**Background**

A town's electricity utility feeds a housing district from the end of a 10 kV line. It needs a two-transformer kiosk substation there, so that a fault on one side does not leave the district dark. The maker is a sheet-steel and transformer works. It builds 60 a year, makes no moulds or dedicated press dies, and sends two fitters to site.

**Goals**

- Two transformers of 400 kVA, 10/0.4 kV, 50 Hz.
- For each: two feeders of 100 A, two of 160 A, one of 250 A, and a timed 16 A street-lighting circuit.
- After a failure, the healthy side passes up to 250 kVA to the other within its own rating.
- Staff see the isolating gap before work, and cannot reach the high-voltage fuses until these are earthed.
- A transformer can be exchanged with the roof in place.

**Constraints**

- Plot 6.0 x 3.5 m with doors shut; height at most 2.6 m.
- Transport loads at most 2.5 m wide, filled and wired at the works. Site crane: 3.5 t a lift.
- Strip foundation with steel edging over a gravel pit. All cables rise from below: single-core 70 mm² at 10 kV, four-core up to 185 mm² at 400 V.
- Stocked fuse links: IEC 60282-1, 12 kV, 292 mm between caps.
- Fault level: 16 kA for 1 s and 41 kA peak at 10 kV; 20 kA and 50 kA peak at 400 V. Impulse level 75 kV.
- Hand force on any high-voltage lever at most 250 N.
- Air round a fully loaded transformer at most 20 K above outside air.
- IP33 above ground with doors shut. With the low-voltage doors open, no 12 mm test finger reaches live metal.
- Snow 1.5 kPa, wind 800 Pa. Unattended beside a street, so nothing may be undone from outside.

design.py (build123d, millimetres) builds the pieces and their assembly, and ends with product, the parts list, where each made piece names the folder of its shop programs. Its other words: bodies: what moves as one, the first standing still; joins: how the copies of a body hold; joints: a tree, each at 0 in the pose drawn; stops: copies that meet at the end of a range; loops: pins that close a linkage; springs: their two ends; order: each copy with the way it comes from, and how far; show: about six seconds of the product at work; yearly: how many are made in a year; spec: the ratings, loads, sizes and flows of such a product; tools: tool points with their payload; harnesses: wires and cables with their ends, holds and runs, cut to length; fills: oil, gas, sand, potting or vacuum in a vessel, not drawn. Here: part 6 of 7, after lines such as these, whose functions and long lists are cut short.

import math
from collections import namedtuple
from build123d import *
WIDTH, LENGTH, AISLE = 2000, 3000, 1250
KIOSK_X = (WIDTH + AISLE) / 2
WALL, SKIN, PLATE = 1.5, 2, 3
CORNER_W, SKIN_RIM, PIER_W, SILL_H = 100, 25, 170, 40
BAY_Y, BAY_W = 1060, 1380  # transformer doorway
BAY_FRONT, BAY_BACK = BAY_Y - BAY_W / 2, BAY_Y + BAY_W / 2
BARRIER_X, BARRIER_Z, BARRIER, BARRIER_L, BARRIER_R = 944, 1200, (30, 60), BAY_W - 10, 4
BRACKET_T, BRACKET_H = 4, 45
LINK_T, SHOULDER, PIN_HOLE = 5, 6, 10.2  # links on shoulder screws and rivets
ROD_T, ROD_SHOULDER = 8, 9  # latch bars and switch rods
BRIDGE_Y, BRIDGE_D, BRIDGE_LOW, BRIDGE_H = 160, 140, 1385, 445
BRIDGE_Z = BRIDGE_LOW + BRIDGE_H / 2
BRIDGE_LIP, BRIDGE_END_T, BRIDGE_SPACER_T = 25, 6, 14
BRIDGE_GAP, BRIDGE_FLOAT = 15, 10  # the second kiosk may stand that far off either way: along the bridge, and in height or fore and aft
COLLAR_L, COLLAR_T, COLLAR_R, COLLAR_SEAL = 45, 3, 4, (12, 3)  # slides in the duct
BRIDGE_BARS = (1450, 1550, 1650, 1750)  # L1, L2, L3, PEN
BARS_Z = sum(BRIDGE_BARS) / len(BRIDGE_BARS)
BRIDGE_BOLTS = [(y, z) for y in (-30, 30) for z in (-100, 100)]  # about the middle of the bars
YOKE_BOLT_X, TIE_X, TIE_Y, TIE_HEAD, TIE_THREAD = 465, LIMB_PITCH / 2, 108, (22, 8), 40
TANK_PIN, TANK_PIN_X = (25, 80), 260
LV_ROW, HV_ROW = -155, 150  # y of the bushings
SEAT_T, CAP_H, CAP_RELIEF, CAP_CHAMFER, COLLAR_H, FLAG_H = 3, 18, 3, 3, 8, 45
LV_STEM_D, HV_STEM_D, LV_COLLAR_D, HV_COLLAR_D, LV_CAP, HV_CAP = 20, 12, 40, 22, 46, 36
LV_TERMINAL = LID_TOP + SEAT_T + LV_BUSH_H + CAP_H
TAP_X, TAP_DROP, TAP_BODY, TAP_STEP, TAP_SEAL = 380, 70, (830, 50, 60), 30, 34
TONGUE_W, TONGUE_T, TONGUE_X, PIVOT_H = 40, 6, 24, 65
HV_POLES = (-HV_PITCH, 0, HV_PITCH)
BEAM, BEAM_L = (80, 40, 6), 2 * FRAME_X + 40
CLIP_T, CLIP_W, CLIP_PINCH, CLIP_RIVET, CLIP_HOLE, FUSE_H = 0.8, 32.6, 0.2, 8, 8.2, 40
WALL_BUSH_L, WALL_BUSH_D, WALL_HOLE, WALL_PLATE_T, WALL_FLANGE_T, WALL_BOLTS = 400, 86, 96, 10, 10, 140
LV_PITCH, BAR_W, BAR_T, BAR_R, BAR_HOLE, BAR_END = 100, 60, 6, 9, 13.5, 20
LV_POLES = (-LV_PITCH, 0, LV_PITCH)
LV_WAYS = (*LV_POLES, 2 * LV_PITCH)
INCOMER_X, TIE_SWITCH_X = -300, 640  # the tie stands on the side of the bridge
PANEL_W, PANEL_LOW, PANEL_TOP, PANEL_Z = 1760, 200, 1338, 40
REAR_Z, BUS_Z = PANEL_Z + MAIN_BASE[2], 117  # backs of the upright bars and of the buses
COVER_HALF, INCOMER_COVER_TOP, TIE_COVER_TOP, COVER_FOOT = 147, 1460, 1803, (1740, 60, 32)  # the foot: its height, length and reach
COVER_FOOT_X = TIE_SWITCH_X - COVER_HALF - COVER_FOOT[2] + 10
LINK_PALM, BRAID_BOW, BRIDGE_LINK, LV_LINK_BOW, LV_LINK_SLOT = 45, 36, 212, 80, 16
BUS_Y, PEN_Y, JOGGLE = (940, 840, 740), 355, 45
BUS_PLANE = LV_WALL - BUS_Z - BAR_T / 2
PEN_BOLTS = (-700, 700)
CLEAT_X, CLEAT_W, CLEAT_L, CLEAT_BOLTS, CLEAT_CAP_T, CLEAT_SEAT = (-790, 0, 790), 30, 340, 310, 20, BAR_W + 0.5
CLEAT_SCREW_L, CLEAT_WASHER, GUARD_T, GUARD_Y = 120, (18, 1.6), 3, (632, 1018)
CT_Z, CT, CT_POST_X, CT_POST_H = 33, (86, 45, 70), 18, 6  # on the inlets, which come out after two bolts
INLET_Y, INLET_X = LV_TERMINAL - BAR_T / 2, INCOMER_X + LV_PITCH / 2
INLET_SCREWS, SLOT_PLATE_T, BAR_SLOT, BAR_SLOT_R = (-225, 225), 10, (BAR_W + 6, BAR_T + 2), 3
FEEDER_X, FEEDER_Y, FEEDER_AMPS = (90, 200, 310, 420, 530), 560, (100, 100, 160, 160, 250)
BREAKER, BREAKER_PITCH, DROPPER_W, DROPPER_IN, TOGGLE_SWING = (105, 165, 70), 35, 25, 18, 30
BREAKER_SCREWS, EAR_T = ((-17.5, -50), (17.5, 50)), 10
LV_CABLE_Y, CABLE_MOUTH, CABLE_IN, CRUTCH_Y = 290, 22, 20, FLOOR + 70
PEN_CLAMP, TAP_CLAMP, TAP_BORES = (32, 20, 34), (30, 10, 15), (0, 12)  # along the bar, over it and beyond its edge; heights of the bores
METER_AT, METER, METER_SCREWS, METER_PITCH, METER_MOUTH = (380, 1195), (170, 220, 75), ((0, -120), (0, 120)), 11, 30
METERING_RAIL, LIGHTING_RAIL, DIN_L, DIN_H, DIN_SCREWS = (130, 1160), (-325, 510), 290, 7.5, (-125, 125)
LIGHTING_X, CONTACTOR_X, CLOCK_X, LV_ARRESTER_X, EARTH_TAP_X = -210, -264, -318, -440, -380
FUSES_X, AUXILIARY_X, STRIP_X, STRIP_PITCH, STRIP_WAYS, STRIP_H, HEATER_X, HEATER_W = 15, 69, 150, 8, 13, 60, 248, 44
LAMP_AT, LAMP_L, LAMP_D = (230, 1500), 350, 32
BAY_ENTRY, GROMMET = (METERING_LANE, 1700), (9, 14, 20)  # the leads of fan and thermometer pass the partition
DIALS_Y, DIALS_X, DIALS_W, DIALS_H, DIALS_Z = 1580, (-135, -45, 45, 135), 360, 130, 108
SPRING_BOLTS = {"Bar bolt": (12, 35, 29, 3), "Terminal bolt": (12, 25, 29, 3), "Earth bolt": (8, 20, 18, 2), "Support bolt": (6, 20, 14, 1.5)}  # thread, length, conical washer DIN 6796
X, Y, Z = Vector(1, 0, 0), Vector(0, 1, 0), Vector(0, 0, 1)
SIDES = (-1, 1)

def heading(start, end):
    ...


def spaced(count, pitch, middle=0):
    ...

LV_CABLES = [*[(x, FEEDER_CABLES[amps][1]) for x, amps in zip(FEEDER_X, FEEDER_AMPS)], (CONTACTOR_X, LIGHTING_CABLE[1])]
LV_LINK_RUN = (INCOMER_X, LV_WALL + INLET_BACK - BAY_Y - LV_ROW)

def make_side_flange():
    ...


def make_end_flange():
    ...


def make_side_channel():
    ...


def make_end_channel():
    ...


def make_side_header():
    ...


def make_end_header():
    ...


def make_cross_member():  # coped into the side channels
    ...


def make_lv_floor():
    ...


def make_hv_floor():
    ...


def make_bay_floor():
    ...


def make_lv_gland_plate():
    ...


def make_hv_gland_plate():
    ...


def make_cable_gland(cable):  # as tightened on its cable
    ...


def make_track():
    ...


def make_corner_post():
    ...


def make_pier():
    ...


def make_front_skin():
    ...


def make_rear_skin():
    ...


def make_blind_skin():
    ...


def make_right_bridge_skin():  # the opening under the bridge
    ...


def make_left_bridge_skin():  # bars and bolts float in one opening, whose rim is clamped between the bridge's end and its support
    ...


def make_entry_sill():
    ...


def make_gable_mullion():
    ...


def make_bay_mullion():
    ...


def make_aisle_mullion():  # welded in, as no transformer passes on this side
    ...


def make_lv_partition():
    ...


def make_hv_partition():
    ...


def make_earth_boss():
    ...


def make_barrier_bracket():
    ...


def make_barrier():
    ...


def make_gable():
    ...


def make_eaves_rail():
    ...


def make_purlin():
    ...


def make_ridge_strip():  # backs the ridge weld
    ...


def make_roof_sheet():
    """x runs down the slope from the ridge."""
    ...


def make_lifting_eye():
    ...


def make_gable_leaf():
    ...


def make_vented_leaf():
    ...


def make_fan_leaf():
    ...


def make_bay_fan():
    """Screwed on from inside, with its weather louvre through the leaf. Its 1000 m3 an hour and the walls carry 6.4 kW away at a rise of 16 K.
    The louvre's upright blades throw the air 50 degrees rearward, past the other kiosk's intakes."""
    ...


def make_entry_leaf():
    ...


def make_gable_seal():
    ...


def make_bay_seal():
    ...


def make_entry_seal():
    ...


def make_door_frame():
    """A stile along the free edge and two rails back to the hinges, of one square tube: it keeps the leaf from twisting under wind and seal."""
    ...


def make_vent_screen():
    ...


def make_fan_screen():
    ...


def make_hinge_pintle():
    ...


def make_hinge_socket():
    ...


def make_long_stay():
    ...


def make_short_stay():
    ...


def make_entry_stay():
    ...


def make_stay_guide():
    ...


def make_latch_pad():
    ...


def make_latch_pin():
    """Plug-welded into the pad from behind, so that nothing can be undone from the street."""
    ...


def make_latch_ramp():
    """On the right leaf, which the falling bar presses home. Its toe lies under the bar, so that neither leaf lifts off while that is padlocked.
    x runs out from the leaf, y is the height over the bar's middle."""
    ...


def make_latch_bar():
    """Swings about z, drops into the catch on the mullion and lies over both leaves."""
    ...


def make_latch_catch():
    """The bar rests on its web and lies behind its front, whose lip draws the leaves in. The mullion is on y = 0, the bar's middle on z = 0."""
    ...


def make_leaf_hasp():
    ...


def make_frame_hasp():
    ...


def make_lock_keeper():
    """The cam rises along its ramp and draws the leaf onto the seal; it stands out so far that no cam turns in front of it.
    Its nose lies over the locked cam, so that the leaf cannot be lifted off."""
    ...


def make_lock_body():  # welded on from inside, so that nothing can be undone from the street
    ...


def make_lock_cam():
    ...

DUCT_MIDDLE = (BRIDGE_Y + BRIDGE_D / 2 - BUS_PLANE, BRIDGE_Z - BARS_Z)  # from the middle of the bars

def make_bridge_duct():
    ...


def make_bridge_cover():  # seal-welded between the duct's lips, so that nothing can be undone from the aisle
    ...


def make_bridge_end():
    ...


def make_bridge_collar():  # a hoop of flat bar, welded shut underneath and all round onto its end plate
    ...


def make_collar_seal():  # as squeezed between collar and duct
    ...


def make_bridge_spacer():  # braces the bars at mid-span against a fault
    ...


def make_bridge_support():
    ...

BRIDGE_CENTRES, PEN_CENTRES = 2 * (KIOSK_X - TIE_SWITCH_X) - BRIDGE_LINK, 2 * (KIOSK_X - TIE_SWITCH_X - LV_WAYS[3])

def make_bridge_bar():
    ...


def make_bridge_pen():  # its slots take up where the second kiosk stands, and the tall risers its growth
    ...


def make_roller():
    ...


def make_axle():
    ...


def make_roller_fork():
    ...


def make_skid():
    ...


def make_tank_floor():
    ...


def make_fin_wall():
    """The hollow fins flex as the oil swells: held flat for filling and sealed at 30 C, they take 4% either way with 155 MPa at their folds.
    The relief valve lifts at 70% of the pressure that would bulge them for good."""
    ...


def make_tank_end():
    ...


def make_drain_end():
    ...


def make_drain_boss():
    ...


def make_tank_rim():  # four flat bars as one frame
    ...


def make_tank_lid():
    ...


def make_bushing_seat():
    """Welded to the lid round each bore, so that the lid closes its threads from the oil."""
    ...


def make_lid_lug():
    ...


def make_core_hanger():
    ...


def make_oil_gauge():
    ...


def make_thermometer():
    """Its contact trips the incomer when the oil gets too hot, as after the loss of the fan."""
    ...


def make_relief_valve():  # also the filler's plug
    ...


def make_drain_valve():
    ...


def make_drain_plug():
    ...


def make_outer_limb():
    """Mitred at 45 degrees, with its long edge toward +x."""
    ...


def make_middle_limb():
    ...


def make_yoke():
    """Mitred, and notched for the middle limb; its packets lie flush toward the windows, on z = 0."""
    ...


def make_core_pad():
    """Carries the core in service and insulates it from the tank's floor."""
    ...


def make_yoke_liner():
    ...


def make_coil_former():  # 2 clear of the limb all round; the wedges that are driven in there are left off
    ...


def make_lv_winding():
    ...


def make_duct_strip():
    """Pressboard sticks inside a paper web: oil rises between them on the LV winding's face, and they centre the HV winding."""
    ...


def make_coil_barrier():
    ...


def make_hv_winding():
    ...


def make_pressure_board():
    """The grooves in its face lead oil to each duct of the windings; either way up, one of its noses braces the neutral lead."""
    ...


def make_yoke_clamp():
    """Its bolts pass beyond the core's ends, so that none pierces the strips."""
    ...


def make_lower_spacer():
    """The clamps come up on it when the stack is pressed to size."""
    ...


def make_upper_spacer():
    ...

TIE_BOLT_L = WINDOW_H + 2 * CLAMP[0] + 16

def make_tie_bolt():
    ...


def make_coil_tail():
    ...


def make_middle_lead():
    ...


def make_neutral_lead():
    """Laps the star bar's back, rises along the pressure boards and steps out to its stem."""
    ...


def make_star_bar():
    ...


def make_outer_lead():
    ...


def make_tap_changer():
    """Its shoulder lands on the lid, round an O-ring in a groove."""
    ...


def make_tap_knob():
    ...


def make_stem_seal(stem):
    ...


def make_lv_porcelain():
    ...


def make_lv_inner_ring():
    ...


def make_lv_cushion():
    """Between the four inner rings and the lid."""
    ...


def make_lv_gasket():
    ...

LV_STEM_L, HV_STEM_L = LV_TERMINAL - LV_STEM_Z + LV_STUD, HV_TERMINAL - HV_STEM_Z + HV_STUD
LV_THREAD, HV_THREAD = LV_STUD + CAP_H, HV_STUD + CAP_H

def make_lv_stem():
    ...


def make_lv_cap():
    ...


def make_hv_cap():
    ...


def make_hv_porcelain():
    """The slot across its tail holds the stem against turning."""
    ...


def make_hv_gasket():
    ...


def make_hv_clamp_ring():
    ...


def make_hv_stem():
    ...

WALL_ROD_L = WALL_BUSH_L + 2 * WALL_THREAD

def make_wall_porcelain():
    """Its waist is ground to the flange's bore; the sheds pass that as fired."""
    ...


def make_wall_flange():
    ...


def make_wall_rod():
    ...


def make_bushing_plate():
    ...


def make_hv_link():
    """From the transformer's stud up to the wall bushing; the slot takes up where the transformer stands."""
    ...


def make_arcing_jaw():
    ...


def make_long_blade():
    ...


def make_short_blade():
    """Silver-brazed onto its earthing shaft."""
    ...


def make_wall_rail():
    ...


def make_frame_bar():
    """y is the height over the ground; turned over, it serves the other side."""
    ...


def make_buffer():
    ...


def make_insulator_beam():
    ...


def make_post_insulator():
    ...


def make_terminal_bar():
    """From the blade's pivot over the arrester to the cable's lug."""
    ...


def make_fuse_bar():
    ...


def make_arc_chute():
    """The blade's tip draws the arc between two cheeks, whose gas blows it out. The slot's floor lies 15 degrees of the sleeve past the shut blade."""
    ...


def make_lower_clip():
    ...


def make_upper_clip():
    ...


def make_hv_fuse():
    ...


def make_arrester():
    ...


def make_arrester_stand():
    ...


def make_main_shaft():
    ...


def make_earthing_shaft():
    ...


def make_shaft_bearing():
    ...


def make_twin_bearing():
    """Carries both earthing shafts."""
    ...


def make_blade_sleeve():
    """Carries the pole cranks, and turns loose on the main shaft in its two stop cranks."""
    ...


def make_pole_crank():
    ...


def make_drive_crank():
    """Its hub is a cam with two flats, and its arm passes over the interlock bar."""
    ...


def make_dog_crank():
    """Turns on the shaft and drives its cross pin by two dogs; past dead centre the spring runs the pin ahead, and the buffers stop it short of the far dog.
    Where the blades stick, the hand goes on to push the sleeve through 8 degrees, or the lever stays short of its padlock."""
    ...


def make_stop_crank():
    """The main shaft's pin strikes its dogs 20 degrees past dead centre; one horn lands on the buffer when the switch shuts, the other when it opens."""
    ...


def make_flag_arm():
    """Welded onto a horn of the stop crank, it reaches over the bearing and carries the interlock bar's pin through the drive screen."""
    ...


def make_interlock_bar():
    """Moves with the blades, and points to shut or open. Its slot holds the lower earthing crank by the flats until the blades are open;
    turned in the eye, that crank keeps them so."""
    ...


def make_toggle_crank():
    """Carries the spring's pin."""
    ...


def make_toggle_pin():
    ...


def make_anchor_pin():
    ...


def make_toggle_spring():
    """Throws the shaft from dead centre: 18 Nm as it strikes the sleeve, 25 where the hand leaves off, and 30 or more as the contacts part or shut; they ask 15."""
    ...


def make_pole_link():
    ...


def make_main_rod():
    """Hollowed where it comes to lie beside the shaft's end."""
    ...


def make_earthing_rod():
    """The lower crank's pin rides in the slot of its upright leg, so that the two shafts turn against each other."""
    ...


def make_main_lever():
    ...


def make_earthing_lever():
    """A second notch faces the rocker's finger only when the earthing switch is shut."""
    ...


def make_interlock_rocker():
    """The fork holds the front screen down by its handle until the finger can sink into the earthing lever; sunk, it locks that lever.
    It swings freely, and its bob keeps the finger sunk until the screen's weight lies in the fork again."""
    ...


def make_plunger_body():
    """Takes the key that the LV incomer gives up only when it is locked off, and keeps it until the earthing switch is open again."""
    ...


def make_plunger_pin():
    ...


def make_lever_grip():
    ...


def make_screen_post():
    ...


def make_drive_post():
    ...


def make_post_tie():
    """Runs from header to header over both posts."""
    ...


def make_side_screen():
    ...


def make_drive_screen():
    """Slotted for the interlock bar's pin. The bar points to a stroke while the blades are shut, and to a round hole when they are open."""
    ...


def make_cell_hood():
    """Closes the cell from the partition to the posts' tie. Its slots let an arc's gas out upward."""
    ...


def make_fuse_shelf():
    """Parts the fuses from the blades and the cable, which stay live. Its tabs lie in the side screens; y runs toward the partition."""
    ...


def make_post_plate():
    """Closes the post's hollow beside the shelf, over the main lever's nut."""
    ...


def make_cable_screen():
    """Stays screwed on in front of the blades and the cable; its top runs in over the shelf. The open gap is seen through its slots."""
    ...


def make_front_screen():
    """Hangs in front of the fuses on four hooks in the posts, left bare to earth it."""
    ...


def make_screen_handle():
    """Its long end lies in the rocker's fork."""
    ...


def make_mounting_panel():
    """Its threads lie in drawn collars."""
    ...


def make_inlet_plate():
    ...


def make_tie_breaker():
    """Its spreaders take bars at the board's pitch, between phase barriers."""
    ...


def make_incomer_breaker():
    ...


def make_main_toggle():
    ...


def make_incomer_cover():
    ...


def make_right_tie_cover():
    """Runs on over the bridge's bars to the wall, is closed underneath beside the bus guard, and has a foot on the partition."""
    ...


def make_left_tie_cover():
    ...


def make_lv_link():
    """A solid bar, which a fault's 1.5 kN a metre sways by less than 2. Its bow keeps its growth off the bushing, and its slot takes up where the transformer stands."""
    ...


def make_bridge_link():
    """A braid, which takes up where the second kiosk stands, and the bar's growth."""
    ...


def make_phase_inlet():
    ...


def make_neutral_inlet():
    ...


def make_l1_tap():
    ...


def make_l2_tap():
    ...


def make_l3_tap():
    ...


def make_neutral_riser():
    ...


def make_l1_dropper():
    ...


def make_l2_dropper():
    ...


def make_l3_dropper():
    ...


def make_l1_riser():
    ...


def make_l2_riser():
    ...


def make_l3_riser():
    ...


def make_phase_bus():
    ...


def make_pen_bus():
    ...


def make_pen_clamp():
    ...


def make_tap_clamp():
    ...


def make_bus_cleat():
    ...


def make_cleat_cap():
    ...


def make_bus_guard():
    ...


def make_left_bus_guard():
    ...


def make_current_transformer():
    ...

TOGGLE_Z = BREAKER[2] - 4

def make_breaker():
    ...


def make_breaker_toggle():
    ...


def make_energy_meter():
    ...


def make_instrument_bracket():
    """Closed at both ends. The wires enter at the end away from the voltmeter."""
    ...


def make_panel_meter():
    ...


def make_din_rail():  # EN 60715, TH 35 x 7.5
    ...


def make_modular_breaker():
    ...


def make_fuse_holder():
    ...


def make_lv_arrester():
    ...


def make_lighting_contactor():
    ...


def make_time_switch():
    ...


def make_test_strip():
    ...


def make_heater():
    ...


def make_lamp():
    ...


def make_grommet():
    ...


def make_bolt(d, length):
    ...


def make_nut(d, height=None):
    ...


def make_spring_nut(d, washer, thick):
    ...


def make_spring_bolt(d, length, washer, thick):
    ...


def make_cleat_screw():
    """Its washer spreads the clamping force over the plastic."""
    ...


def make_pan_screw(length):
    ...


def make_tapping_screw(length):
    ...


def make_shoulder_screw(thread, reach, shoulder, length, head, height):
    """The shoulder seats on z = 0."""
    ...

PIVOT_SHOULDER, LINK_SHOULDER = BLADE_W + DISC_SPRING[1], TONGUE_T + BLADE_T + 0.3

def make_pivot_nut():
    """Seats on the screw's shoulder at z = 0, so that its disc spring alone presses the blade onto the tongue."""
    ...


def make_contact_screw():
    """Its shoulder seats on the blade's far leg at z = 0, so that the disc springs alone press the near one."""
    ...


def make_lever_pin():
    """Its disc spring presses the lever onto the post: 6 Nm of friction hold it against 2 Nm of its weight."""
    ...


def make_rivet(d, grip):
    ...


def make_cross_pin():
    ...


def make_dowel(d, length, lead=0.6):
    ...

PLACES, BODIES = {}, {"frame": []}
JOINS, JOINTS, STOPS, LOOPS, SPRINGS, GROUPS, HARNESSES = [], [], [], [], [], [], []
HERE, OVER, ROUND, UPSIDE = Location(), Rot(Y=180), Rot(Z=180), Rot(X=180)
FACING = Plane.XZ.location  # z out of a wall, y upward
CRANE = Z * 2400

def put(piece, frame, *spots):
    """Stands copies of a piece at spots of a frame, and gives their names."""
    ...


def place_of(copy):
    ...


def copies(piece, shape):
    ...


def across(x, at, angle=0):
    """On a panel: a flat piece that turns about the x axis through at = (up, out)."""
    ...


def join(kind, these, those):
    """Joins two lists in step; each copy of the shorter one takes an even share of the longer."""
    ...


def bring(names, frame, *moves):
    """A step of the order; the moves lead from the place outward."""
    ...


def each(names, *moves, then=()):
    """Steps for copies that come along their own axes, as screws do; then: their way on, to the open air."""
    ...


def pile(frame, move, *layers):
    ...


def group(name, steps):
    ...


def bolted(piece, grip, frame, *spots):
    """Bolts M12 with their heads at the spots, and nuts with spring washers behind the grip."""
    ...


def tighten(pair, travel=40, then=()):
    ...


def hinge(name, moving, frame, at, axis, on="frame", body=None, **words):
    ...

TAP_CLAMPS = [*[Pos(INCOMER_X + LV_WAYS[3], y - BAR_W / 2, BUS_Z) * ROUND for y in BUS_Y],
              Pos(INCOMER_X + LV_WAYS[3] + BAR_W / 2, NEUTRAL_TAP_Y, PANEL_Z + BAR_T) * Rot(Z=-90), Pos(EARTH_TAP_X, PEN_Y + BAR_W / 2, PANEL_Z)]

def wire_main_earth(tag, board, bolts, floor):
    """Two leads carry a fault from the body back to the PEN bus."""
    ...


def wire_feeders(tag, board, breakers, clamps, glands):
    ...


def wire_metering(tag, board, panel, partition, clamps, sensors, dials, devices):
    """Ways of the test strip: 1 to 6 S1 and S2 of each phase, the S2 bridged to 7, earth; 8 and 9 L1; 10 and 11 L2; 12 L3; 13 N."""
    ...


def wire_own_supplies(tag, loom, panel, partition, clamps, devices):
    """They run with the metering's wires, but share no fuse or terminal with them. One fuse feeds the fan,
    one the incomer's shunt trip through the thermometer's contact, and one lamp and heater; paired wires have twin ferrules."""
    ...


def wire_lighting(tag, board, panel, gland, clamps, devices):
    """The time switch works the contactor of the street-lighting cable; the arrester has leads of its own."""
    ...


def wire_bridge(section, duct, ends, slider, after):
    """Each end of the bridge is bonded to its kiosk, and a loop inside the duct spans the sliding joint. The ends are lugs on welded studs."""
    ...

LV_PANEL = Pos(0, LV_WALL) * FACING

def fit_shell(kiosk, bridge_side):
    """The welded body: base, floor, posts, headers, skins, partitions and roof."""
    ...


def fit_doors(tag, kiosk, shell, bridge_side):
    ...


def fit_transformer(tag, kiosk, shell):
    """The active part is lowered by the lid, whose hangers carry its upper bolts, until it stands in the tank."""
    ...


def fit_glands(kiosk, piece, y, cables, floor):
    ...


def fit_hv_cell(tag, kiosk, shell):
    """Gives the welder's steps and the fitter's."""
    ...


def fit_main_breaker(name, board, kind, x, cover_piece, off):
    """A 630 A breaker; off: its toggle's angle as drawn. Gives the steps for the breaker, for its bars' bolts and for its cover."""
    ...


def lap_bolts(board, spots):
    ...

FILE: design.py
def fit_auxiliaries(tag, board, partition, holders, bars, sensors):
    """Metering, the kiosk's own supplies, LV arrester and street lighting. bars: the three buses, the neutral inlet and the PEN bus."""
    panel, bracket, gland = holders
    places, out = (METERING_RAIL, LIGHTING_RAIL), Z * 600
    meter, rails = put("Energy meter", board, Pos(*METER_AT, PANEL_Z)), put("DIN rail", board, *[Pos(*at, PANEL_Z) for at in places])
    screws = put("Screw M5x16", board, *[Pos(*METER_AT) * Pos(*at, PANEL_Z + EAR_T) for at in METER_SCREWS])
    screws += put("Screw M5x8", board, *[Pos(x + u, y, PANEL_Z + 1) for x, y in places for u in DIN_SCREWS])
    dials = [put(piece, board, Pos(INCOMER_X + x, DIALS_Y, DIALS_Z))[0] for piece, x in zip(["Voltmeter"] + ["Ammeter"] * 3, DIALS_X)]
    metering, lighting = ([put(piece, board, Pos(x, y, PANEL_Z + DIN_H))[0] for piece, x in row] for (_, y), row in zip(places, (
        (("Fuse holder", FUSES_X), ("Auxiliary breaker", AUXILIARY_X), ("Test strip", STRIP_X), ("Heater", HEATER_X)),
        (("Lighting breaker", LIGHTING_X), ("Lighting contactor", CONTACTOR_X), ("Time switch", CLOCK_X), ("LV arrester", LV_ARRESTER_X)))))
    lamp = put("Lamp", board, Pos(*LAMP_AT))
    clamps = put("Tap clamp", board, *TAP_CLAMPS)
    for kind, these, those in (("snap", dials, [bracket]), ("snap", metering, rails[:1]), ("snap", lighting, rails[1:]), ("magnet", lamp, partition), ("clamp", clamps, bars)):
        join(kind, these, those)
    loom = wire_metering(tag, board, panel, partition[0], clamps, sensors, dials, metering[1:3] + meter + lamp)
    wire_own_supplies(tag, loom, panel, partition[0], clamps, metering[::3] + lamp + [f"{piece}-{len(PLACES[piece])}" for piece in ("Bay fan", "Thermometer", "Incomer breaker")])
    wire_lighting(tag, board, panel, gland, clamps, lighting)
    return each(clamps, Y * (TAP_CLAMP[1] + 2), out) + pile(board, out, meter + rails, screws, dials + metering + lighting + lamp)


def fit_lv_board(tag, kiosk, shell, bridge_side):
    """Gives the welder's steps, the fitter's, and those that wait for the bridge's bars."""
    board, out = kiosk * LV_PANEL, Z * 600
    panel, bracket = put("Mounting panel", board, HERE), put("Instrument bracket", board, Pos(INCOMER_X, DIALS_Y))
    join("weld", panel + bracket, shell.lv_partition)
    slots = put("Inlet plate", board, Pos(INLET_X, INLET_Y))
    slot_screws = put("Tapping screw 4.8x19", board, *[Pos(INLET_X + x, INLET_Y, SLOT_PLATE_T) for x in INLET_SCREWS])
    pen, pen_bolts = put("PEN bus", board, Pos(0, PEN_Y, PANEL_Z)), put("Earth bolt", board, *[Pos(x, PEN_Y, PANEL_Z + BAR_T) for x in PEN_BOLTS])
    inlets = put("Phase inlet", board, *[Pos(INCOMER_X + x, INLET_Y) for x in LV_POLES])
    tie_x, neutral_x = bridge_side * TIE_SWITCH_X, bridge_side * (TIE_SWITCH_X + LV_WAYS[3])
    incomer = fit_main_breaker(tag + " LV incomer", board, "Incomer", INCOMER_X, "Incomer cover", 0)
    tie = fit_main_breaker(tag + " LV tie", board, "Tie", tie_x, "Right tie cover" if bridge_side > 0 else "Left tie cover", TOGGLE_SWING)
    foot = put("Tapping screw 4.8x9.5", board, Pos(bridge_side * COVER_FOOT_X, COVER_FOOT[0], GUARD_T))
    risers = [put(f"L{k + 1} riser", board, Pos(tie_x + LV_POLES[k], BRIDGE_BARS[k]) * ROUND)[0] for k in range(3)]
    sensors = put("Current transformer", board, *[Pos(INCOMER_X + x, INLET_Y, CT_Z) * Rot(X=-90) for x in LV_POLES])
    join("clamp", sensors, inlets)
    metered = [group(f"{tag} inlet {k + 1}", pile(board, -Z * 200, [inlets[k]], [sensors[k]])) for k in range(3)]
    steps = pile(board, out, slots, slot_screws, put("Grommet", board, Pos(*BAY_ENTRY))) + incomer[0] + tie[0] + pile(board, out, *metered, risers)

    neutrals = put("Neutral inlet", board, Pos(INCOMER_X + LV_WAYS[3], INLET_Y)) + put("Neutral riser", board, Pos(neutral_x, BRIDGE_BARS[3]) * ROUND)
    join("weld", neutrals, pen)  # TIG
    steps += pile(board, out, group(tag + " PEN", pile(board, Z * 200, pen, neutrals)), pen_bolts)

    cleats, caps = (put(piece, board, *[Pos(x, BUS_Y[1], z) for x in CLEAT_X]) for piece, z in (("Bus cleat", PANEL_Z), ("Cleat cap", BUS_Z + BAR_T)))
    over_caps = BUS_Z + BAR_T + CLEAT_CAP_T
    cleat_bolts = put("Cleat screw", board, *[Pos(x, BUS_Y[1] + s * CLEAT_BOLTS / 2, over_caps + GUARD_T * bool(x)) for x in CLEAT_X for s in SIDES])
    guard = put("Bus guard" if bridge_side > 0 else "Left bus guard", board, Pos(0, sum(GUARD_Y) / 2, over_caps + GUARD_T))
    combs, buses, breakers = [], [], []
    for k, y in enumerate(BUS_Y):
        bar = put("Phase bus", board, Pos(0, y, BUS_Z))
        droppers = put(f"L{k + 1} dropper", board, *[Pos(x + (k - 1) * BREAKER_PITCH, y) * ROUND for x in FEEDER_X])
        taps = put(f"L{k + 1} tap", board, *[Pos(x + LV_POLES[k], y) for x in (INCOMER_X, tie_x)])
        join("weld", droppers + taps, bar)  # TIG
        buses += bar
        combs += group(f"{tag} L{k + 1} bus", pile(board, -Z * 100, bar, droppers + taps))
    steps += pile(board, out, cleats, combs, caps[1:2], cleat_bolts[2:4]) + incomer[1] + tie[1]  # the three combs are nested, and go in together

    for k, (x, amps) in enumerate(zip(FEEDER_X, FEEDER_AMPS)):
        pivot = (FEEDER_Y, PANEL_Z + TOGGLE_Z)
        case, toggle = put(f"Breaker {amps} A", board, Pos(x, FEEDER_Y, PANEL_Z)), put(f"Toggle {amps} A", board, across(x, pivot, 90 - TOGGLE_SWING / 2))
        hinge(f"{tag} feeder {k + 1}", toggle, board, (x, *pivot), X, range=[0, TOGGLE_SWING], holds_by=case + toggle)
        steps += bring(case + toggle, board, -Y * (DROPPER_IN + 5), out)
        breakers += case
    steps += bring(put("Screw M5x16", board, *[Pos(x + u, FEEDER_Y + v, PANEL_Z + EAR_T) for x in FEEDER_X for u, v in BREAKER_SCREWS]), board, out)
    clamps = put("PEN clamp", board, *[Pos(x, PEN_Y - BAR_W / 2, PANEL_Z) * ROUND for x in FEEDER_X])
    entry, glands = fit_glands(kiosk, "LV gland plate", LV_CABLE_Y, LV_CABLES, shell.floors[0])
    join("clamp", clamps, pen)
    wire_feeders(tag, board, breakers, clamps, glands)
    wire_main_earth(tag, board, pen_bolts, shell.floors[0])
    steps += each(clamps, Y * (PEN_CLAMP[1] + 2), out) + each(glands, Z * 20, then=[-Y * 500])
    steps += fit_auxiliaries(tag, board, shell.lv_partition, panel + bracket + glands[-1:], buses + neutrals[:1] + pen, sensors)
    steps += pile(board, out, caps[::2], guard, cleat_bolts[:2] + cleat_bolts[4:])

    studs = [Pos(x, BAY_Y + LV_ROW, LV_TERMINAL) for x in LV_WAYS]
    links = put("LV link", kiosk, *[stud * Rot(Z=heading((0, 0), LV_LINK_RUN)) for stud in studs])
    nuts = put("Stem nut", kiosk, *[stud * Pos(Z=BAR_T) for stud in studs])
    steps += pile(kiosk, Z * 60, links, nuts) + tighten(bolted("Bar bolt", 2 * BAR_T, kiosk, *[stud * Pos(*LV_LINK_RUN, BAR_T) for stud in studs]))
    laps = [(x, y) for x, y in zip([*spaced(3, LV_PITCH, tie_x), neutral_x], BRIDGE_BARS)]
    if bridge_side < 0:
        laps += [(x - BRIDGE_LINK, y) for x, y in laps[:3]]
    bolts, nuts = lap_bolts(board, laps)
    over_bar = [Z * LV_PITCH / 2, -Y * 120, -Z * LV_PITCH / 2, -X * bridge_side * CORNER_W, -Y * 400]
    on_site = incomer[2] + bring(bolts, board, Z * 60, -X * bridge_side * CORNER_W, out) + each(nuts, Z * 20, then=over_bar) + tie[2] + bring(foot, board, out)
    return bring(panel + bracket + entry, board, out), steps, on_site


def fit_kiosk(tag, bridge_side):
    """One kiosk, welded, painted and then fitted out through its doorways."""
    kiosk = Pos(-bridge_side * KIOSK_X, 0)
    shell = fit_shell(kiosk, bridge_side)
    door_welds, doors = fit_doors(tag, kiosk, shell, bridge_side)
    transformer = fit_transformer(tag, kiosk, shell)
    hv_welds, hv_cell = fit_hv_cell(tag, kiosk, shell)
    lv_welds, lv_board, on_site = fit_lv_board(tag, kiosk, shell, bridge_side)
    brackets = put("Barrier bracket", kiosk, *[Pos(s * BARRIER_X, y, BARRIER_Z) for y in (BAY_FRONT + 20, BAY_BACK - 20) for s in SIDES])
    barriers = put("Barrier", kiosk, *[Pos(s * BARRIER_X, BAY_Y, BARRIER_Z) for s in SIDES])
    join("weld", brackets, shell.jambs[:2] + shell.piers)
    join("rests", barriers * 2, brackets)
    steps = shell.steps + lv_welds + hv_welds + door_welds + each(brackets, Z * 60)
    outer, inner = (bring([beam], kiosk, Z * (BRACKET_H + 10), -X * bridge_side * WIDTH) for beam in barriers[::bridge_side])
    return steps + inner + transformer + hv_cell + lv_board + outer, on_site, doors


def fit_substation():
    """On site both kiosks are set and welded to their foundations; then the duct goes between them, and its bars slide in from the first one's board."""
    front = -Y * 400
    (first, first_joints, first_doors), (second, second_joints, second_doors) = fit_kiosk("kiosk 1", 1), fit_kiosk("kiosk 2", -1)
    duct = put("Bridge duct", HERE, Pos(-BRIDGE_GAP / 2, BRIDGE_Y, BRIDGE_Z))
    cover = put("Bridge cover", place_of(duct[0]), Pos(0, BRIDGE_D) * FACING)
    section, wall = Pos(0, BUS_PLANE, BARS_Z) * Plane.YZ.location, AISLE / 2 - BRIDGE_END_T
    ends = put("Bridge end", section, *[Pos(Z=z) for z in spaced(2, AISLE - BRIDGE_END_T)])
    collar, seal = put("Bridge collar", section, Pos(*DUCT_MIDDLE, wall - COLLAR_L / 2)), put("Collar seal", section, Pos(*DUCT_MIDDLE, wall - COLLAR_L))
    spacer = put("Bridge spacer", section, HERE)
    supports = put("Bridge support", section, *[Pos(Z=s * (AISLE / 2 + PLATE + SLOT_PLATE_T / 2)) for s in SIDES])
    bolts = put("Support bolt", section, *[turn * Pos(*at, AISLE / 2 + PLATE + SLOT_PLATE_T) for turn in (OVER, HERE) for at in BRIDGE_BOLTS])
    middles = [*spaced(3, LV_PITCH, -BRIDGE_LINK / 2), 0]
    bars = [put(piece, LV_PANEL, Pos(x, y, BUS_Z)) for piece, x, y in zip(["Bridge bar"] * 3 + ["Bridge PEN"], middles, BRIDGE_BARS)]
    join("weld", ends + cover, duct + collar + duct)  # the ends are bedded on the walls in sealing tape that is not drawn
    join("glue", spacer + seal, duct + collar)
    slider = group("bridge collar", pile(HERE, -X * 80, ends[1:], collar, seal))
    bridge = group("bridge", pile(HERE, Y * 50, duct, cover) + bring(ends[:1], HERE, -X * 50) + pile(HERE, X * 700, spacer, slider))
    wire_bridge(section, duct[0], ends, slider[0], bridge[0])
    links = put("Bridge link", LV_PANEL, *[Pos(x + BRIDGE_CENTRES / 2, y, BUS_Z - BAR_T) for x, y in zip(middles[:3], BRIDGE_BARS)])
    steps = pile(HERE, CRANE, group("kiosk 1", first), group("kiosk 2", second)) + bring(bridge, HERE, front)
    steps += [step for side, support in zip(SIDES, supports) for step in bring([support], HERE, X * side * 105, front)]
    steps += each(bolts, Z * 110, then=[front]) + bring(links, HERE, -Y * 60, X * 150, front)
    steps += [step for bar, x in zip(bars, middles) for step in bring(bar, HERE, -X * (KIOSK_X + x), front)] + first_joints + second_joints
    return GROUPS + steps + first_doors + second_doors


ORDER = fit_substation()

if __name__ == "__main__":
    assembly = Compound(children=[
        *copies("Side flange", make_side_flange()),  # Side flange
        *copies("End flange", make_end_flange()),  # End flange
        *copies("Side channel", make_side_channel()),  # Side channel
        *copies("End channel", make_end_channel()),  # End channel
        *copies("Side header", make_side_header()),  # Side header
        *copies("End header", make_end_header()),  # End header
        *copies("Cross member", make_cross_member()),  # Cross member
        *copies("LV floor", make_lv_floor()),  # LV floor
        *copies("Bay floor", make_bay_floor()),  # Bay floor
        *copies("HV floor", make_hv_floor()),  # HV floor
        *copies("Track", make_track()),  # Track
        *copies("Corner post", make_corner_post()),  # Corner post
        *copies("Pier", make_pier()),  # Pier
        *copies("Entry sill", make_entry_sill()),  # Entry sill
        *copies("Front skin", make_front_skin()),  # Front skin
        *copies("Right bridge skin", make_right_bridge_skin()),  # Right bridge skin
        *copies("Rear skin", make_rear_skin()),  # Rear skin
        *copies("Blind skin", make_blind_skin()),  # Blind skin
        *copies("LV partition", make_lv_partition()),  # LV partition
        *copies("HV partition", make_hv_partition()),  # HV partition
        *copies("Earth boss", make_earth_boss()),  # Earth boss
        *copies("Gable", make_gable()),  # Gable
        *copies("Eaves rail", make_eaves_rail()),  # Eaves rail
        *copies("Purlin", make_purlin()),  # Purlin
        *copies("Ridge strip", make_ridge_strip()),  # Ridge strip
        *copies("Roof sheet", make_roof_sheet()),  # Roof sheet
        *copies("Lifting eye", make_lifting_eye()),  # Lifting eye
        *copies("Leaf hasp", make_leaf_hasp()),  # Leaf hasp
        *copies("Frame hasp", make_frame_hasp()),  # Frame hasp
        *copies("Lock keeper", make_lock_keeper()),  # Lock keeper
        *copies("Lock body", make_lock_body()),  # Lock body
        *copies("Lock cam", make_lock_cam()),  # Lock cam
        *copies("Entry leaf", make_entry_leaf()),  # Entry leaf
        *copies("Entry seal", make_entry_seal()),  # Entry seal
        *copies("Door frame", make_door_frame()),  # Door frame
        *copies("Hinge pintle", make_hinge_pintle()),  # Hinge pintle
        *copies("Hinge socket", make_hinge_socket()),  # Hinge socket
        *copies("Stay guide", make_stay_guide()),  # Stay guide
        *copies("Entry stay", make_entry_stay()),  # Entry stay
        *copies("Long stay", make_long_stay()),  # Long stay
        *copies("Gable mullion", make_gable_mullion()),  # Gable mullion
        *copies("Latch catch", make_latch_catch()),  # Latch catch
        *copies("Latch pad", make_latch_pad()),  # Latch pad
        *copies("Latch pin", make_latch_pin()),  # Latch pin
        *copies("Latch ramp", make_latch_ramp()),  # Latch ramp
        *copies("Latch bar", make_latch_bar()),  # Latch bar
        *copies("Gable leaf", make_gable_leaf()),  # Gable leaf
        *copies("Gable seal", make_gable_seal()),  # Gable seal
        *copies("Bay mullion", make_bay_mullion()),  # Bay mullion
        *copies("Aisle mullion", make_aisle_mullion()),  # Aisle mullion
        *copies("Vented leaf", make_vented_leaf()),  # Vented leaf
        *copies("Bay seal", make_bay_seal()),  # Bay seal
        *copies("Vent screen", make_vent_screen()),  # Vent screen
        *copies("Fan leaf", make_fan_leaf()),  # Fan leaf
        *copies("Fan screen", make_fan_screen()),  # Fan screen
        *copies("Bay fan", make_bay_fan()),  # Bay fan
        *copies("Grommet", make_grommet()),  # Grommet
        *copies("Short stay", make_short_stay()),  # Short stay
        *copies("Roller fork", make_roller_fork()),  # Roller fork
        *copies("Roller", make_roller()),  # Roller
        *copies("Axle", make_axle()),  # Axle
        *copies("Skid", make_skid()),  # Skid
        *copies("Tank floor", make_tank_floor()),  # Tank floor
        *copies("Fin wall", make_fin_wall()),  # Fin wall
        *copies("Drain end", make_drain_end()),  # Drain end
        *copies("Tank end", make_tank_end()),  # Tank end
        *copies("Tank rim", make_tank_rim()),  # Tank rim
        *copies("Tank pin", make_dowel(*TANK_PIN, 4)),  # Tank pin
        *copies("Drain boss", make_drain_boss()),  # Drain boss
        *copies("Drain valve", make_drain_valve()),  # Drain valve
        *copies("Drain plug", make_drain_plug()),  # Drain plug
        *copies("Yoke", make_yoke()),  # Yoke
        *copies("Outer limb", make_outer_limb()),  # Outer limb
        *copies("Middle limb", make_middle_limb()),  # Middle limb
        *copies("Core pad", make_core_pad()),  # Core pad
        *copies("Pressure board", make_pressure_board()),  # Pressure board
        *copies("Coil former", make_coil_former()),  # Coil former
        *copies("LV winding", make_lv_winding()),  # LV winding
        *copies("Duct strip", make_duct_strip()),  # Duct strip
        *copies("Coil barrier", make_coil_barrier()),  # Coil barrier
        *copies("HV winding", make_hv_winding()),  # HV winding

        *copies("Yoke clamp", make_yoke_clamp()),  # Yoke clamp
        *copies("Yoke liner", make_yoke_liner()),  # Yoke liner
        *copies("Lower spacer", make_lower_spacer()),  # Lower spacer
        *copies("Upper spacer", make_upper_spacer()),  # Upper spacer
        *copies("Tie bolt", make_tie_bolt()),  # Tie bolt
        *copies("Coil tail", make_coil_tail()),  # Coil tail
        *copies("Outer lead", make_outer_lead()),  # Outer lead
        *copies("Middle lead", make_middle_lead()),  # Middle lead
        *copies("Star bar", make_star_bar()),  # Star bar
        *copies("Neutral lead", make_neutral_lead()),  # Neutral lead
        *copies("LV stem", make_lv_stem()),  # LV stem
        *copies("LV inner ring", make_lv_inner_ring()),  # LV inner ring
        *copies("LV cushion", make_lv_cushion()),  # LV cushion
        *copies("HV stem", make_hv_stem()),  # HV stem
        *copies("Tank lid", make_tank_lid()),  # Tank lid
        *copies("Core hanger", make_core_hanger()),  # Core hanger
        *copies("Bushing seat", make_bushing_seat()),  # Bushing seat
        *copies("Lid lug", make_lid_lug()),  # Lid lug
        *copies("Tap changer", make_tap_changer()),  # Tap changer
        *copies("Tap knob", make_tap_knob()),  # Tap knob
        *copies("Tap seal", make_stem_seal(TAP_SEAL)),  # Tap seal
        *copies("Oil gauge", make_oil_gauge()),  # Oil gauge
        *copies("Thermometer", make_thermometer()),  # Thermometer
        *copies("Relief valve", make_relief_valve()),  # Relief valve
        *copies("LV gasket", make_lv_gasket()),  # LV gasket
        *copies("HV gasket", make_hv_gasket()),  # HV gasket
        *copies("LV porcelain", make_lv_porcelain()),  # LV porcelain
        *copies("HV porcelain", make_hv_porcelain()),  # HV porcelain
        *copies("LV stem seal", make_stem_seal(LV_STEM_D)),  # LV stem seal
        *copies("HV stem seal", make_stem_seal(HV_STEM_D)),  # HV stem seal
        *copies("LV cap", make_lv_cap()),  # LV cap
        *copies("HV cap", make_hv_cap()),  # HV cap
        *copies("HV clamp ring", make_hv_clamp_ring()),  # HV clamp ring
        *copies("Wall rail", make_wall_rail()),  # Wall rail
        *copies("Bushing plate", make_bushing_plate()),  # Bushing plate
        *copies("Arrester stand", make_arrester_stand()),  # Arrester stand
        *copies("Screen post", make_screen_post()),  # Screen post
        *copies("Drive post", make_drive_post()),  # Drive post
        *copies("Frame bar", make_frame_bar()),  # Frame bar
        *copies("Buffer", make_buffer()),  # Buffer
        *copies("Insulator beam", make_insulator_beam()),  # Insulator beam
        *copies("Anchor pin", make_anchor_pin()),  # Anchor pin
        *copies("Main shaft", make_main_shaft()),  # Main shaft
        *copies("Shaft bearing", make_shaft_bearing()),  # Shaft bearing
        *copies("Twin bearing", make_twin_bearing()),  # Twin bearing
        *copies("Flag arm", make_flag_arm()),  # Flag arm
        *copies("Interlock bar", make_interlock_bar()),  # Interlock bar
        *copies("Drive crank", make_drive_crank()),  # Drive crank
        *copies("Dog crank", make_dog_crank()),  # Dog crank
        *copies("Cross pin", make_cross_pin()),  # Cross pin
        *copies("Main lever", make_main_lever()),  # Main lever
        *copies("Lever grip", make_lever_grip()),  # Lever grip
        *copies("Lever pin", make_lever_pin()),  # Lever pin
        *copies("Stop pin", make_dowel(10, 20)),  # Stop pin
        *copies("Main rod", make_main_rod()),  # Main rod
        *copies("Post insulator", make_post_insulator()),  # Post insulator
        *copies("Terminal bar", make_terminal_bar()),  # Terminal bar
        *copies("Arcing jaw", make_arcing_jaw()),  # Arcing jaw
        *copies("Arc chute", make_arc_chute()),  # Arc chute
        *copies("Lower clip", make_lower_clip()),  # Lower clip
        *copies("Upper clip", make_upper_clip()),  # Upper clip
        *copies("Long blade", make_long_blade()),  # Long blade
        *copies("Pole link", make_pole_link()),  # Pole link
        *copies("Pole crank", make_pole_crank()),  # Pole crank
        *copies("Blade sleeve", make_blade_sleeve()),  # Blade sleeve
        *copies("Stop crank", make_stop_crank()),  # Stop crank
        *copies("Toggle crank", make_toggle_crank()),  # Toggle crank
        *copies("Toggle pin", make_toggle_pin()),  # Toggle pin
        *copies("Toggle spring", make_toggle_spring()),  # Toggle spring
        *copies("Short blade", make_short_blade()),  # Short blade
        *copies("Plunger body", make_plunger_body()),  # Plunger body
        *copies("Plunger pin", make_plunger_pin()),  # Plunger pin
        *copies("Earthing shaft", make_earthing_shaft()),  # Earthing shaft
        *copies("Earthing lever", make_earthing_lever()),  # Earthing lever
        *copies("Earthing rod", make_earthing_rod()),  # Earthing rod
        *copies("Wall porcelain", make_wall_porcelain()),  # Wall porcelain
        *copies("Wall rod", make_wall_rod()),  # Wall rod
        *copies("Wall flange", make_wall_flange()),  # Wall flange
        *copies("Bar nut", make_spring_nut(12, 29, 3)),  # Bar nut
        *copies("Bar bolt", make_spring_bolt(*SPRING_BOLTS["Bar bolt"])),  # Bar bolt
        *copies("Terminal bolt", make_spring_bolt(*SPRING_BOLTS["Terminal bolt"])),  # Terminal bolt
        *copies("Earth bolt", make_spring_bolt(*SPRING_BOLTS["Earth bolt"])),  # Earth bolt
        *copies("Support bolt", make_spring_bolt(*SPRING_BOLTS["Support bolt"])),  # Support bolt
        *copies("Stem nut", make_spring_nut(20, 45, 5)),  # Stem nut
        *copies("HV link", make_hv_link()),  # HV link
        *copies("Fuse bar", make_fuse_bar()),  # Fuse bar
        *copies("HV fuse", make_hv_fuse()),  # HV fuse
        *copies("Surge arrester", make_arrester()),  # Surge arrester
        *copies("Side screen", make_side_screen()),  # Side screen
        *copies("Drive screen", make_drive_screen()),  # Drive screen
        *copies("Cable screen", make_cable_screen()),  # Cable screen
        *copies("Cell hood", make_cell_hood()),  # Cell hood
        *copies("Fuse shelf", make_fuse_shelf()),  # Fuse shelf
        *copies("Post plate", make_post_plate()),  # Post plate
        *copies("Front screen", make_front_screen()),  # Front screen
        *copies("Screen handle", make_screen_handle()),  # Screen handle
        *copies("Interlock rocker", make_interlock_rocker()),  # Interlock rocker
        *copies("Post tie", make_post_tie()),  # Post tie
        *copies("Mounting panel", make_mounting_panel()),  # Mounting panel
        *copies("Inlet plate", make_inlet_plate()),  # Inlet plate
        *copies("PEN bus", make_pen_bus()),  # PEN bus
        *copies("Phase inlet", make_phase_inlet()),  # Phase inlet
        *copies("Incomer breaker", make_incomer_breaker()),  # Incomer breaker
        *copies("Incomer toggle", make_main_toggle()),  # Incomer toggle
        *copies("Tie breaker", make_tie_breaker()),  # Tie breaker
        *copies("Tie toggle", make_main_toggle()),  # Tie toggle
        *copies("Incomer cover", make_incomer_cover()),  # Incomer cover
        *copies("Right tie cover", make_right_tie_cover()),  # Right tie cover
        *copies("Left tie cover", make_left_tie_cover()),  # Left tie cover
        *copies("L1 tap", make_l1_tap()),  # L1 tap
        *copies("L2 tap", make_l2_tap()),  # L2 tap
        *copies("L3 tap", make_l3_tap()),  # L3 tap
        *copies("Current transformer", make_current_transformer()),  # Current transformer
        *copies("Neutral inlet", make_neutral_inlet()),  # Neutral inlet
        *copies("Neutral riser", make_neutral_riser()),  # Neutral riser
        *copies("Bus cleat", make_bus_cleat()),  # Bus cleat
        *copies("Cleat cap", make_cleat_cap()),  # Cleat cap
        *copies("Bus guard", make_bus_guard()),  # Bus guard
        *copies("Left bus guard", make_left_bus_guard()),  # Left bus guard
        *copies("Cleat screw", make_cleat_screw()),  # Cleat screw
        *copies("Phase bus", make_phase_bus()),  # Phase bus
        *copies("L1 dropper", make_l1_dropper()),  # L1 dropper
        *copies("L2 dropper", make_l2_dropper()),  # L2 dropper
        *copies("L3 dropper", make_l3_dropper()),  # L3 dropper
        *copies("Breaker 100 A", make_breaker()),  # Breaker 100 A
        *copies("Toggle 100 A", make_breaker_toggle()),  # Toggle 100 A
        *copies("Breaker 160 A", make_breaker()),  # Breaker 160 A
        *copies("Toggle 160 A", make_breaker_toggle()),  # Toggle 160 A
        *copies("Breaker 250 A", make_breaker()),  # Breaker 250 A
        *copies("Toggle 250 A", make_breaker_toggle()),  # Toggle 250 A
        *copies("Energy meter", make_energy_meter()),  # Energy meter
        *copies("DIN rail", make_din_rail()),  # DIN rail
        *copies("Instrument bracket", make_instrument_bracket()),  # Instrument bracket
        *copies("Ammeter", make_panel_meter()),  # Ammeter
        *copies("Voltmeter", make_panel_meter()),  # Voltmeter
        *copies("LV arrester", make_lv_arrester()),  # LV arrester
        *copies("Fuse holder", make_fuse_holder()),  # Fuse holder
        *copies("Auxiliary breaker", make_modular_breaker()),  # Auxiliary breaker
        *copies("Lighting breaker", make_modular_breaker()),  # Lighting breaker
        *copies("Lighting contactor", make_lighting_contactor()),  # Lighting contactor
        *copies("Time switch", make_time_switch()),  # Time switch
        *copies("Test strip", make_test_strip()),  # Test strip
        *copies("Heater", make_heater()),  # Heater
        *copies("Lamp", make_lamp()),  # Lamp
        *copies("Tap clamp", make_tap_clamp()),  # Tap clamp
        *copies("PEN clamp", make_pen_clamp()),  # PEN clamp
        *copies("LV gland plate", make_lv_gland_plate()),  # LV gland plate
        *copies("HV gland plate", make_hv_gland_plate()),  # HV gland plate
        *copies("Cable gland 18", make_cable_gland(18)),  # Cable gland 18
        *copies("Cable gland 26", make_cable_gland(26)),  # Cable gland 26
        *copies("Cable gland 31", make_cable_gland(31)),  # Cable gland 31
        *copies("Cable gland 40", make_cable_gland(40)),  # Cable gland 40
        *copies("Cable gland 53", make_cable_gland(53)),  # Cable gland 53
        *copies("LV link", make_lv_link()),  # LV link
        *copies("Barrier bracket", make_barrier_bracket()),  # Barrier bracket
        *copies("Barrier", make_barrier()),  # Barrier
        *copies("Left bridge skin", make_left_bridge_skin()),  # Left bridge skin
        *copies("L1 riser", make_l1_riser()),  # L1 riser
        *copies("L2 riser", make_l2_riser()),  # L2 riser
        *copies("L3 riser", make_l3_riser()),  # L3 riser
        *copies("Bridge duct", make_bridge_duct()),  # Bridge duct
        *copies("Bridge cover", make_bridge_cover()),  # Bridge cover
        *copies("Bridge end", make_bridge_end()),  # Bridge end
        *copies("Bridge support", make_bridge_support()),  # Bridge support
        *copies("Bridge spacer", make_bridge_spacer()),  # Bridge spacer
        *copies("Bridge bar", make_bridge_bar()),  # Bridge bar
        *copies("Bridge PEN", make_bridge_pen()),  # Bridge PEN
        *copies("Bridge link", make_bridge_link()),  # Bridge link
        *copies("Bridge collar", make_bridge_collar()),  # Bridge collar
        *copies("Collar seal", make_collar_seal()),  # Collar seal
        *copies("Bolt M10x20", make_bolt(10, 20)),  # Bolt M10x20
        *copies("Bolt M10x40", make_bolt(10, 40)),  # Bolt M10x40
        *copies("Bolt M12x20", make_bolt(12, 20)),  # Bolt M12x20
        *copies("Bolt M12x200", make_bolt(12, 200)),  # Bolt M12x200
        *copies("Bolt M12x30", make_bolt(12, 30)),  # Bolt M12x30
        *copies("Bolt M6x20", make_bolt(6, 20)),  # Bolt M6x20
        *copies("Bolt M6x30", make_bolt(6, 30)),  # Bolt M6x30
        *copies("Bolt M8x12", make_bolt(8, 12)),  # Bolt M8x12
        *copies("Bolt M8x55", make_bolt(8, 55)),  # Bolt M8x55
        *copies("Pivot screw", make_shoulder_screw(8, 10, 10, PIVOT_SHOULDER, 18, 5)),  # Pivot screw
        *copies("Pivot nut", make_pivot_nut()),  # Pivot nut
        *copies("Link screw", make_shoulder_screw(8, 13, 10, LINK_SHOULDER, 18, 5)),  # Link screw
        *copies("Link nut", make_nut(8)),  # Link nut
        *copies("Contact screw", make_contact_screw()),  # Contact screw
        *copies("Knife screw", make_contact_screw()),  # Knife screw
        *copies("Clip rivet", make_rivet(CLIP_RIVET, CLIP_T + TONGUE_T)),  # Clip rivet
        *copies("Screw M5x16", make_pan_screw(16)),  # Screw M5x16
        *copies("Screw M5x8", make_pan_screw(8)),  # Screw M5x8
        *copies("Tapping screw 4.8x19", make_tapping_screw(19)),  # Tapping screw 4.8x19
        *copies("Tapping screw 4.8x9.5", make_tapping_screw(9.5)),  # Tapping screw 4.8x9.5
        *copies("Shoulder screw", make_shoulder_screw(8, 9, 10, SHOULDER, 16, 4)),  # Shoulder screw
        *copies("Rod screw", make_shoulder_screw(8, 9, 10, ROD_SHOULDER, 16, 4)),  # Rod screw
        *copies("Thin nut M30", make_nut(30, 15)),  # Thin nut M30
    ])

STEEL, COPPER, BAR, BRASS, GPO = "mild steel S235", "copper ETP", "aluminium 1350", "brass C360", "GPO-3 laminate"
STRONG_STEEL = "structural steel S355"
BLUE, GREY, TANK, ZINC = "#026eb9 paint", "#dadada paint", "#7d878c paint", "zinc steel"
GLAZE, RED, RUBBER, PAPER = "#5a2a18 paint", "#a8322a plastic", "black rubber", "#b98a4e plastic"
MADE = {
    (STEEL, BLUE): ["Side flange", "End flange", "Side channel", "End channel", "Side header", "End header", "Cross member", "LV floor", "Bay floor",
                    "HV floor", "Track", "Corner post", "Pier", "Entry sill", "Front skin", "Right bridge skin", "Left bridge skin", "Rear skin",
                    "Blind skin", "Gable", "Eaves rail", "Purlin", "Ridge strip", "LV gland plate", "HV gland plate",
                    "Lock keeper", "Barrier bracket", "Wall rail", "Arrester stand", "Screen post", "Drive post", "Post tie", "Post plate"],
    (STEEL, GREY): ["LV partition", "HV partition", "Roof sheet", "Gable leaf", "Entry leaf", "Door frame", "Stay guide",
                    "Latch pad", "Latch ramp", "Latch bar", "Latch catch", "Leaf hasp", "Frame hasp", "Bridge duct", "Bridge cover", "Bridge end", "Bridge collar", "Bushing plate",
                    "Instrument bracket", "Cell hood", "Cable screen"],
    ("steel DC01", GREY): ["Vented leaf", "Vent screen", "Fan leaf", "Fan screen", "Mounting panel"],
    ("aluminium 5052-H32", "aluminium"): ["Front screen", "Screen handle"],
    (STEEL, TANK): ["Roller fork", "Axle", "Skid", "Tank floor", "Tank end", "Drain end", "Tank rim", "Drain boss", "Earth boss", "Tank lid", "Core hanger",
                    "Fin wall", "Bushing seat", "Lid lug", "Yoke clamp", "Lower spacer", "Upper spacer", "Frame bar", "Insulator beam", "Anchor pin"],
    (STRONG_STEEL, BLUE): ["Gable mullion", "Bay mullion", "Aisle mullion"],
    (STRONG_STEEL, GREY): ["Lifting eye", "Side screen", "Drive screen"],
    (STRONG_STEEL, ZINC): ["Long stay", "Short stay", "Entry stay", "Main shaft", "Earthing shaft"],
    (STEEL, ZINC): ["Roller", "Tie bolt", "Pole crank", "Blade sleeve", "Stop crank",
                    "Flag arm", "Drive crank", "Dog crank", "Toggle crank", "Toggle pin", "Main rod", "Earthing rod", "Main lever", "Interlock rocker"],
    (STEEL, "#c0281e paint"): ["Earthing lever"],
    (STRONG_STEEL, "#c0281e paint"): ["Interlock bar"],
    ("cast iron", "blackened steel"): ["Twin bearing"],
    ("spring steel", "blackened steel"): ["Toggle spring"],
    ("grain-oriented electrical steel", "steel"): ["Yoke", "Outer limb", "Middle limb"],
    ("copper winding", "copper"): ["LV winding", "HV winding"],
    ("insulation winding", PAPER): ["Coil former", "Coil barrier"],
    ("pressboard", PAPER): ["Yoke liner", "LV cushion"],
    ("laminated pressboard", PAPER): ["Pressure board", "Core pad"],
    (COPPER, "copper"): ["Coil tail", "Outer lead", "Middle lead", "Neutral lead", "Star bar", "LV stem",
                         "Wall rod", "Arcing jaw", "Fuse bar", "Terminal bar", "Long blade", "Short blade"],
    (BRASS, "brass"): ["LV cap", "HV cap"],
    ("brass C260", "brass"): ["HV stem"],
    ("phosphor bronze", "bronze"): ["Lower clip", "Upper clip"],
    ("bronze CuSn12", "bronze"): ["Shaft bearing"],
    (BAR, "aluminium"): ["HV link", "Phase inlet", "Neutral inlet", "Neutral riser",
                         *[f"L{k} {kind}" for kind in ("tap", "dropper", "riser") for k in (1, 2, 3)]],
    ("aluminium 6101-T6", "aluminium"): ["LV link", "Phase bus", "PEN bus", "Bridge bar", "Bridge PEN"],  # 50 kA peak bends them with 5 kN a metre
    ("aluminium 6061-T6", "aluminium"): ["Wall flange", "HV clamp ring"],
    ("porcelain", GLAZE): ["LV porcelain", "LV inner ring", "HV porcelain", "Wall porcelain"],
    (GPO, RED): ["Inlet plate", "Fuse shelf", "Bus cleat", "Cleat cap", "Bridge support", "Bridge spacer"],
    ("PC V0", "clear"): ["Bus guard", "Left bus guard", "Incomer cover", "Right tie cover", "Left tie cover"],
    ("G10 laminate", "#9aa66a plastic"): ["Pole link"],
    ("acetal (POM)", "#e8e2d0 plastic"): ["Arc chute"],
    ("rubber NBR", RUBBER): ["LV gasket", "HV gasket"],
    ("rubber PU", "#d9a520 rubber"): ["Buffer"],
    ("pine", "#c0281e paint"): ["Barrier"],
}


def thread(d, pitch, start, end, male=False, x=0, y=0):
    return {"male": male, "d": d, "pitch": pitch, "from": [x, y, start], "to": [x, y, end]}


def unit(name, finish, grams, *threads, **words):
    return {"bought": name, "finish": finish, "grams": grams, **({"threads": list(threads)} if threads else {}), **words}


PIECES = {piece: {"folder": piece.lower().replace(" ", "_"), "material": material, "finish": finish}
          for (material, finish), pieces in MADE.items() for piece in pieces}
for piece, threads in {
    "LV stem": [thread(20, 2.5, LV_STEM_L, LV_STEM_L - LV_THREAD, True)],
    "HV stem": [thread(12, 1.75, HV_STEM_L, HV_STEM_L - HV_THREAD, True)],
    "Tie bolt": [thread(12, 1.75, -TIE_BOLT_L, TIE_THREAD - TIE_BOLT_L, True)],
    "Wall rod": [thread(12, 1.75, s * WALL_ROD_L / 2, s * WALL_BUSH_L / 2, True) for s in SIDES],
    "Insulator beam": [thread(16, 2, 0, -BEAM[2], x=x) for x in HV_POLES],
    "LV cap": [thread(20, 2.5, CAP_RELIEF, CAP_H)],
    "HV cap": [thread(12, 1.75, CAP_RELIEF, CAP_H)],
}.items():
    PIECES[piece]["threads"] = threads
PIECES["Lower clip"]["flexible"] = PIECES["Upper clip"]["flexible"] = True
PLUNGER, DRAIN = "trapped-key interlock M16 x 1.5 with spring-loaded plunger 10", "quarter-turn oil drain and sampling valve M20 x 1.5 with captive sealing ring"
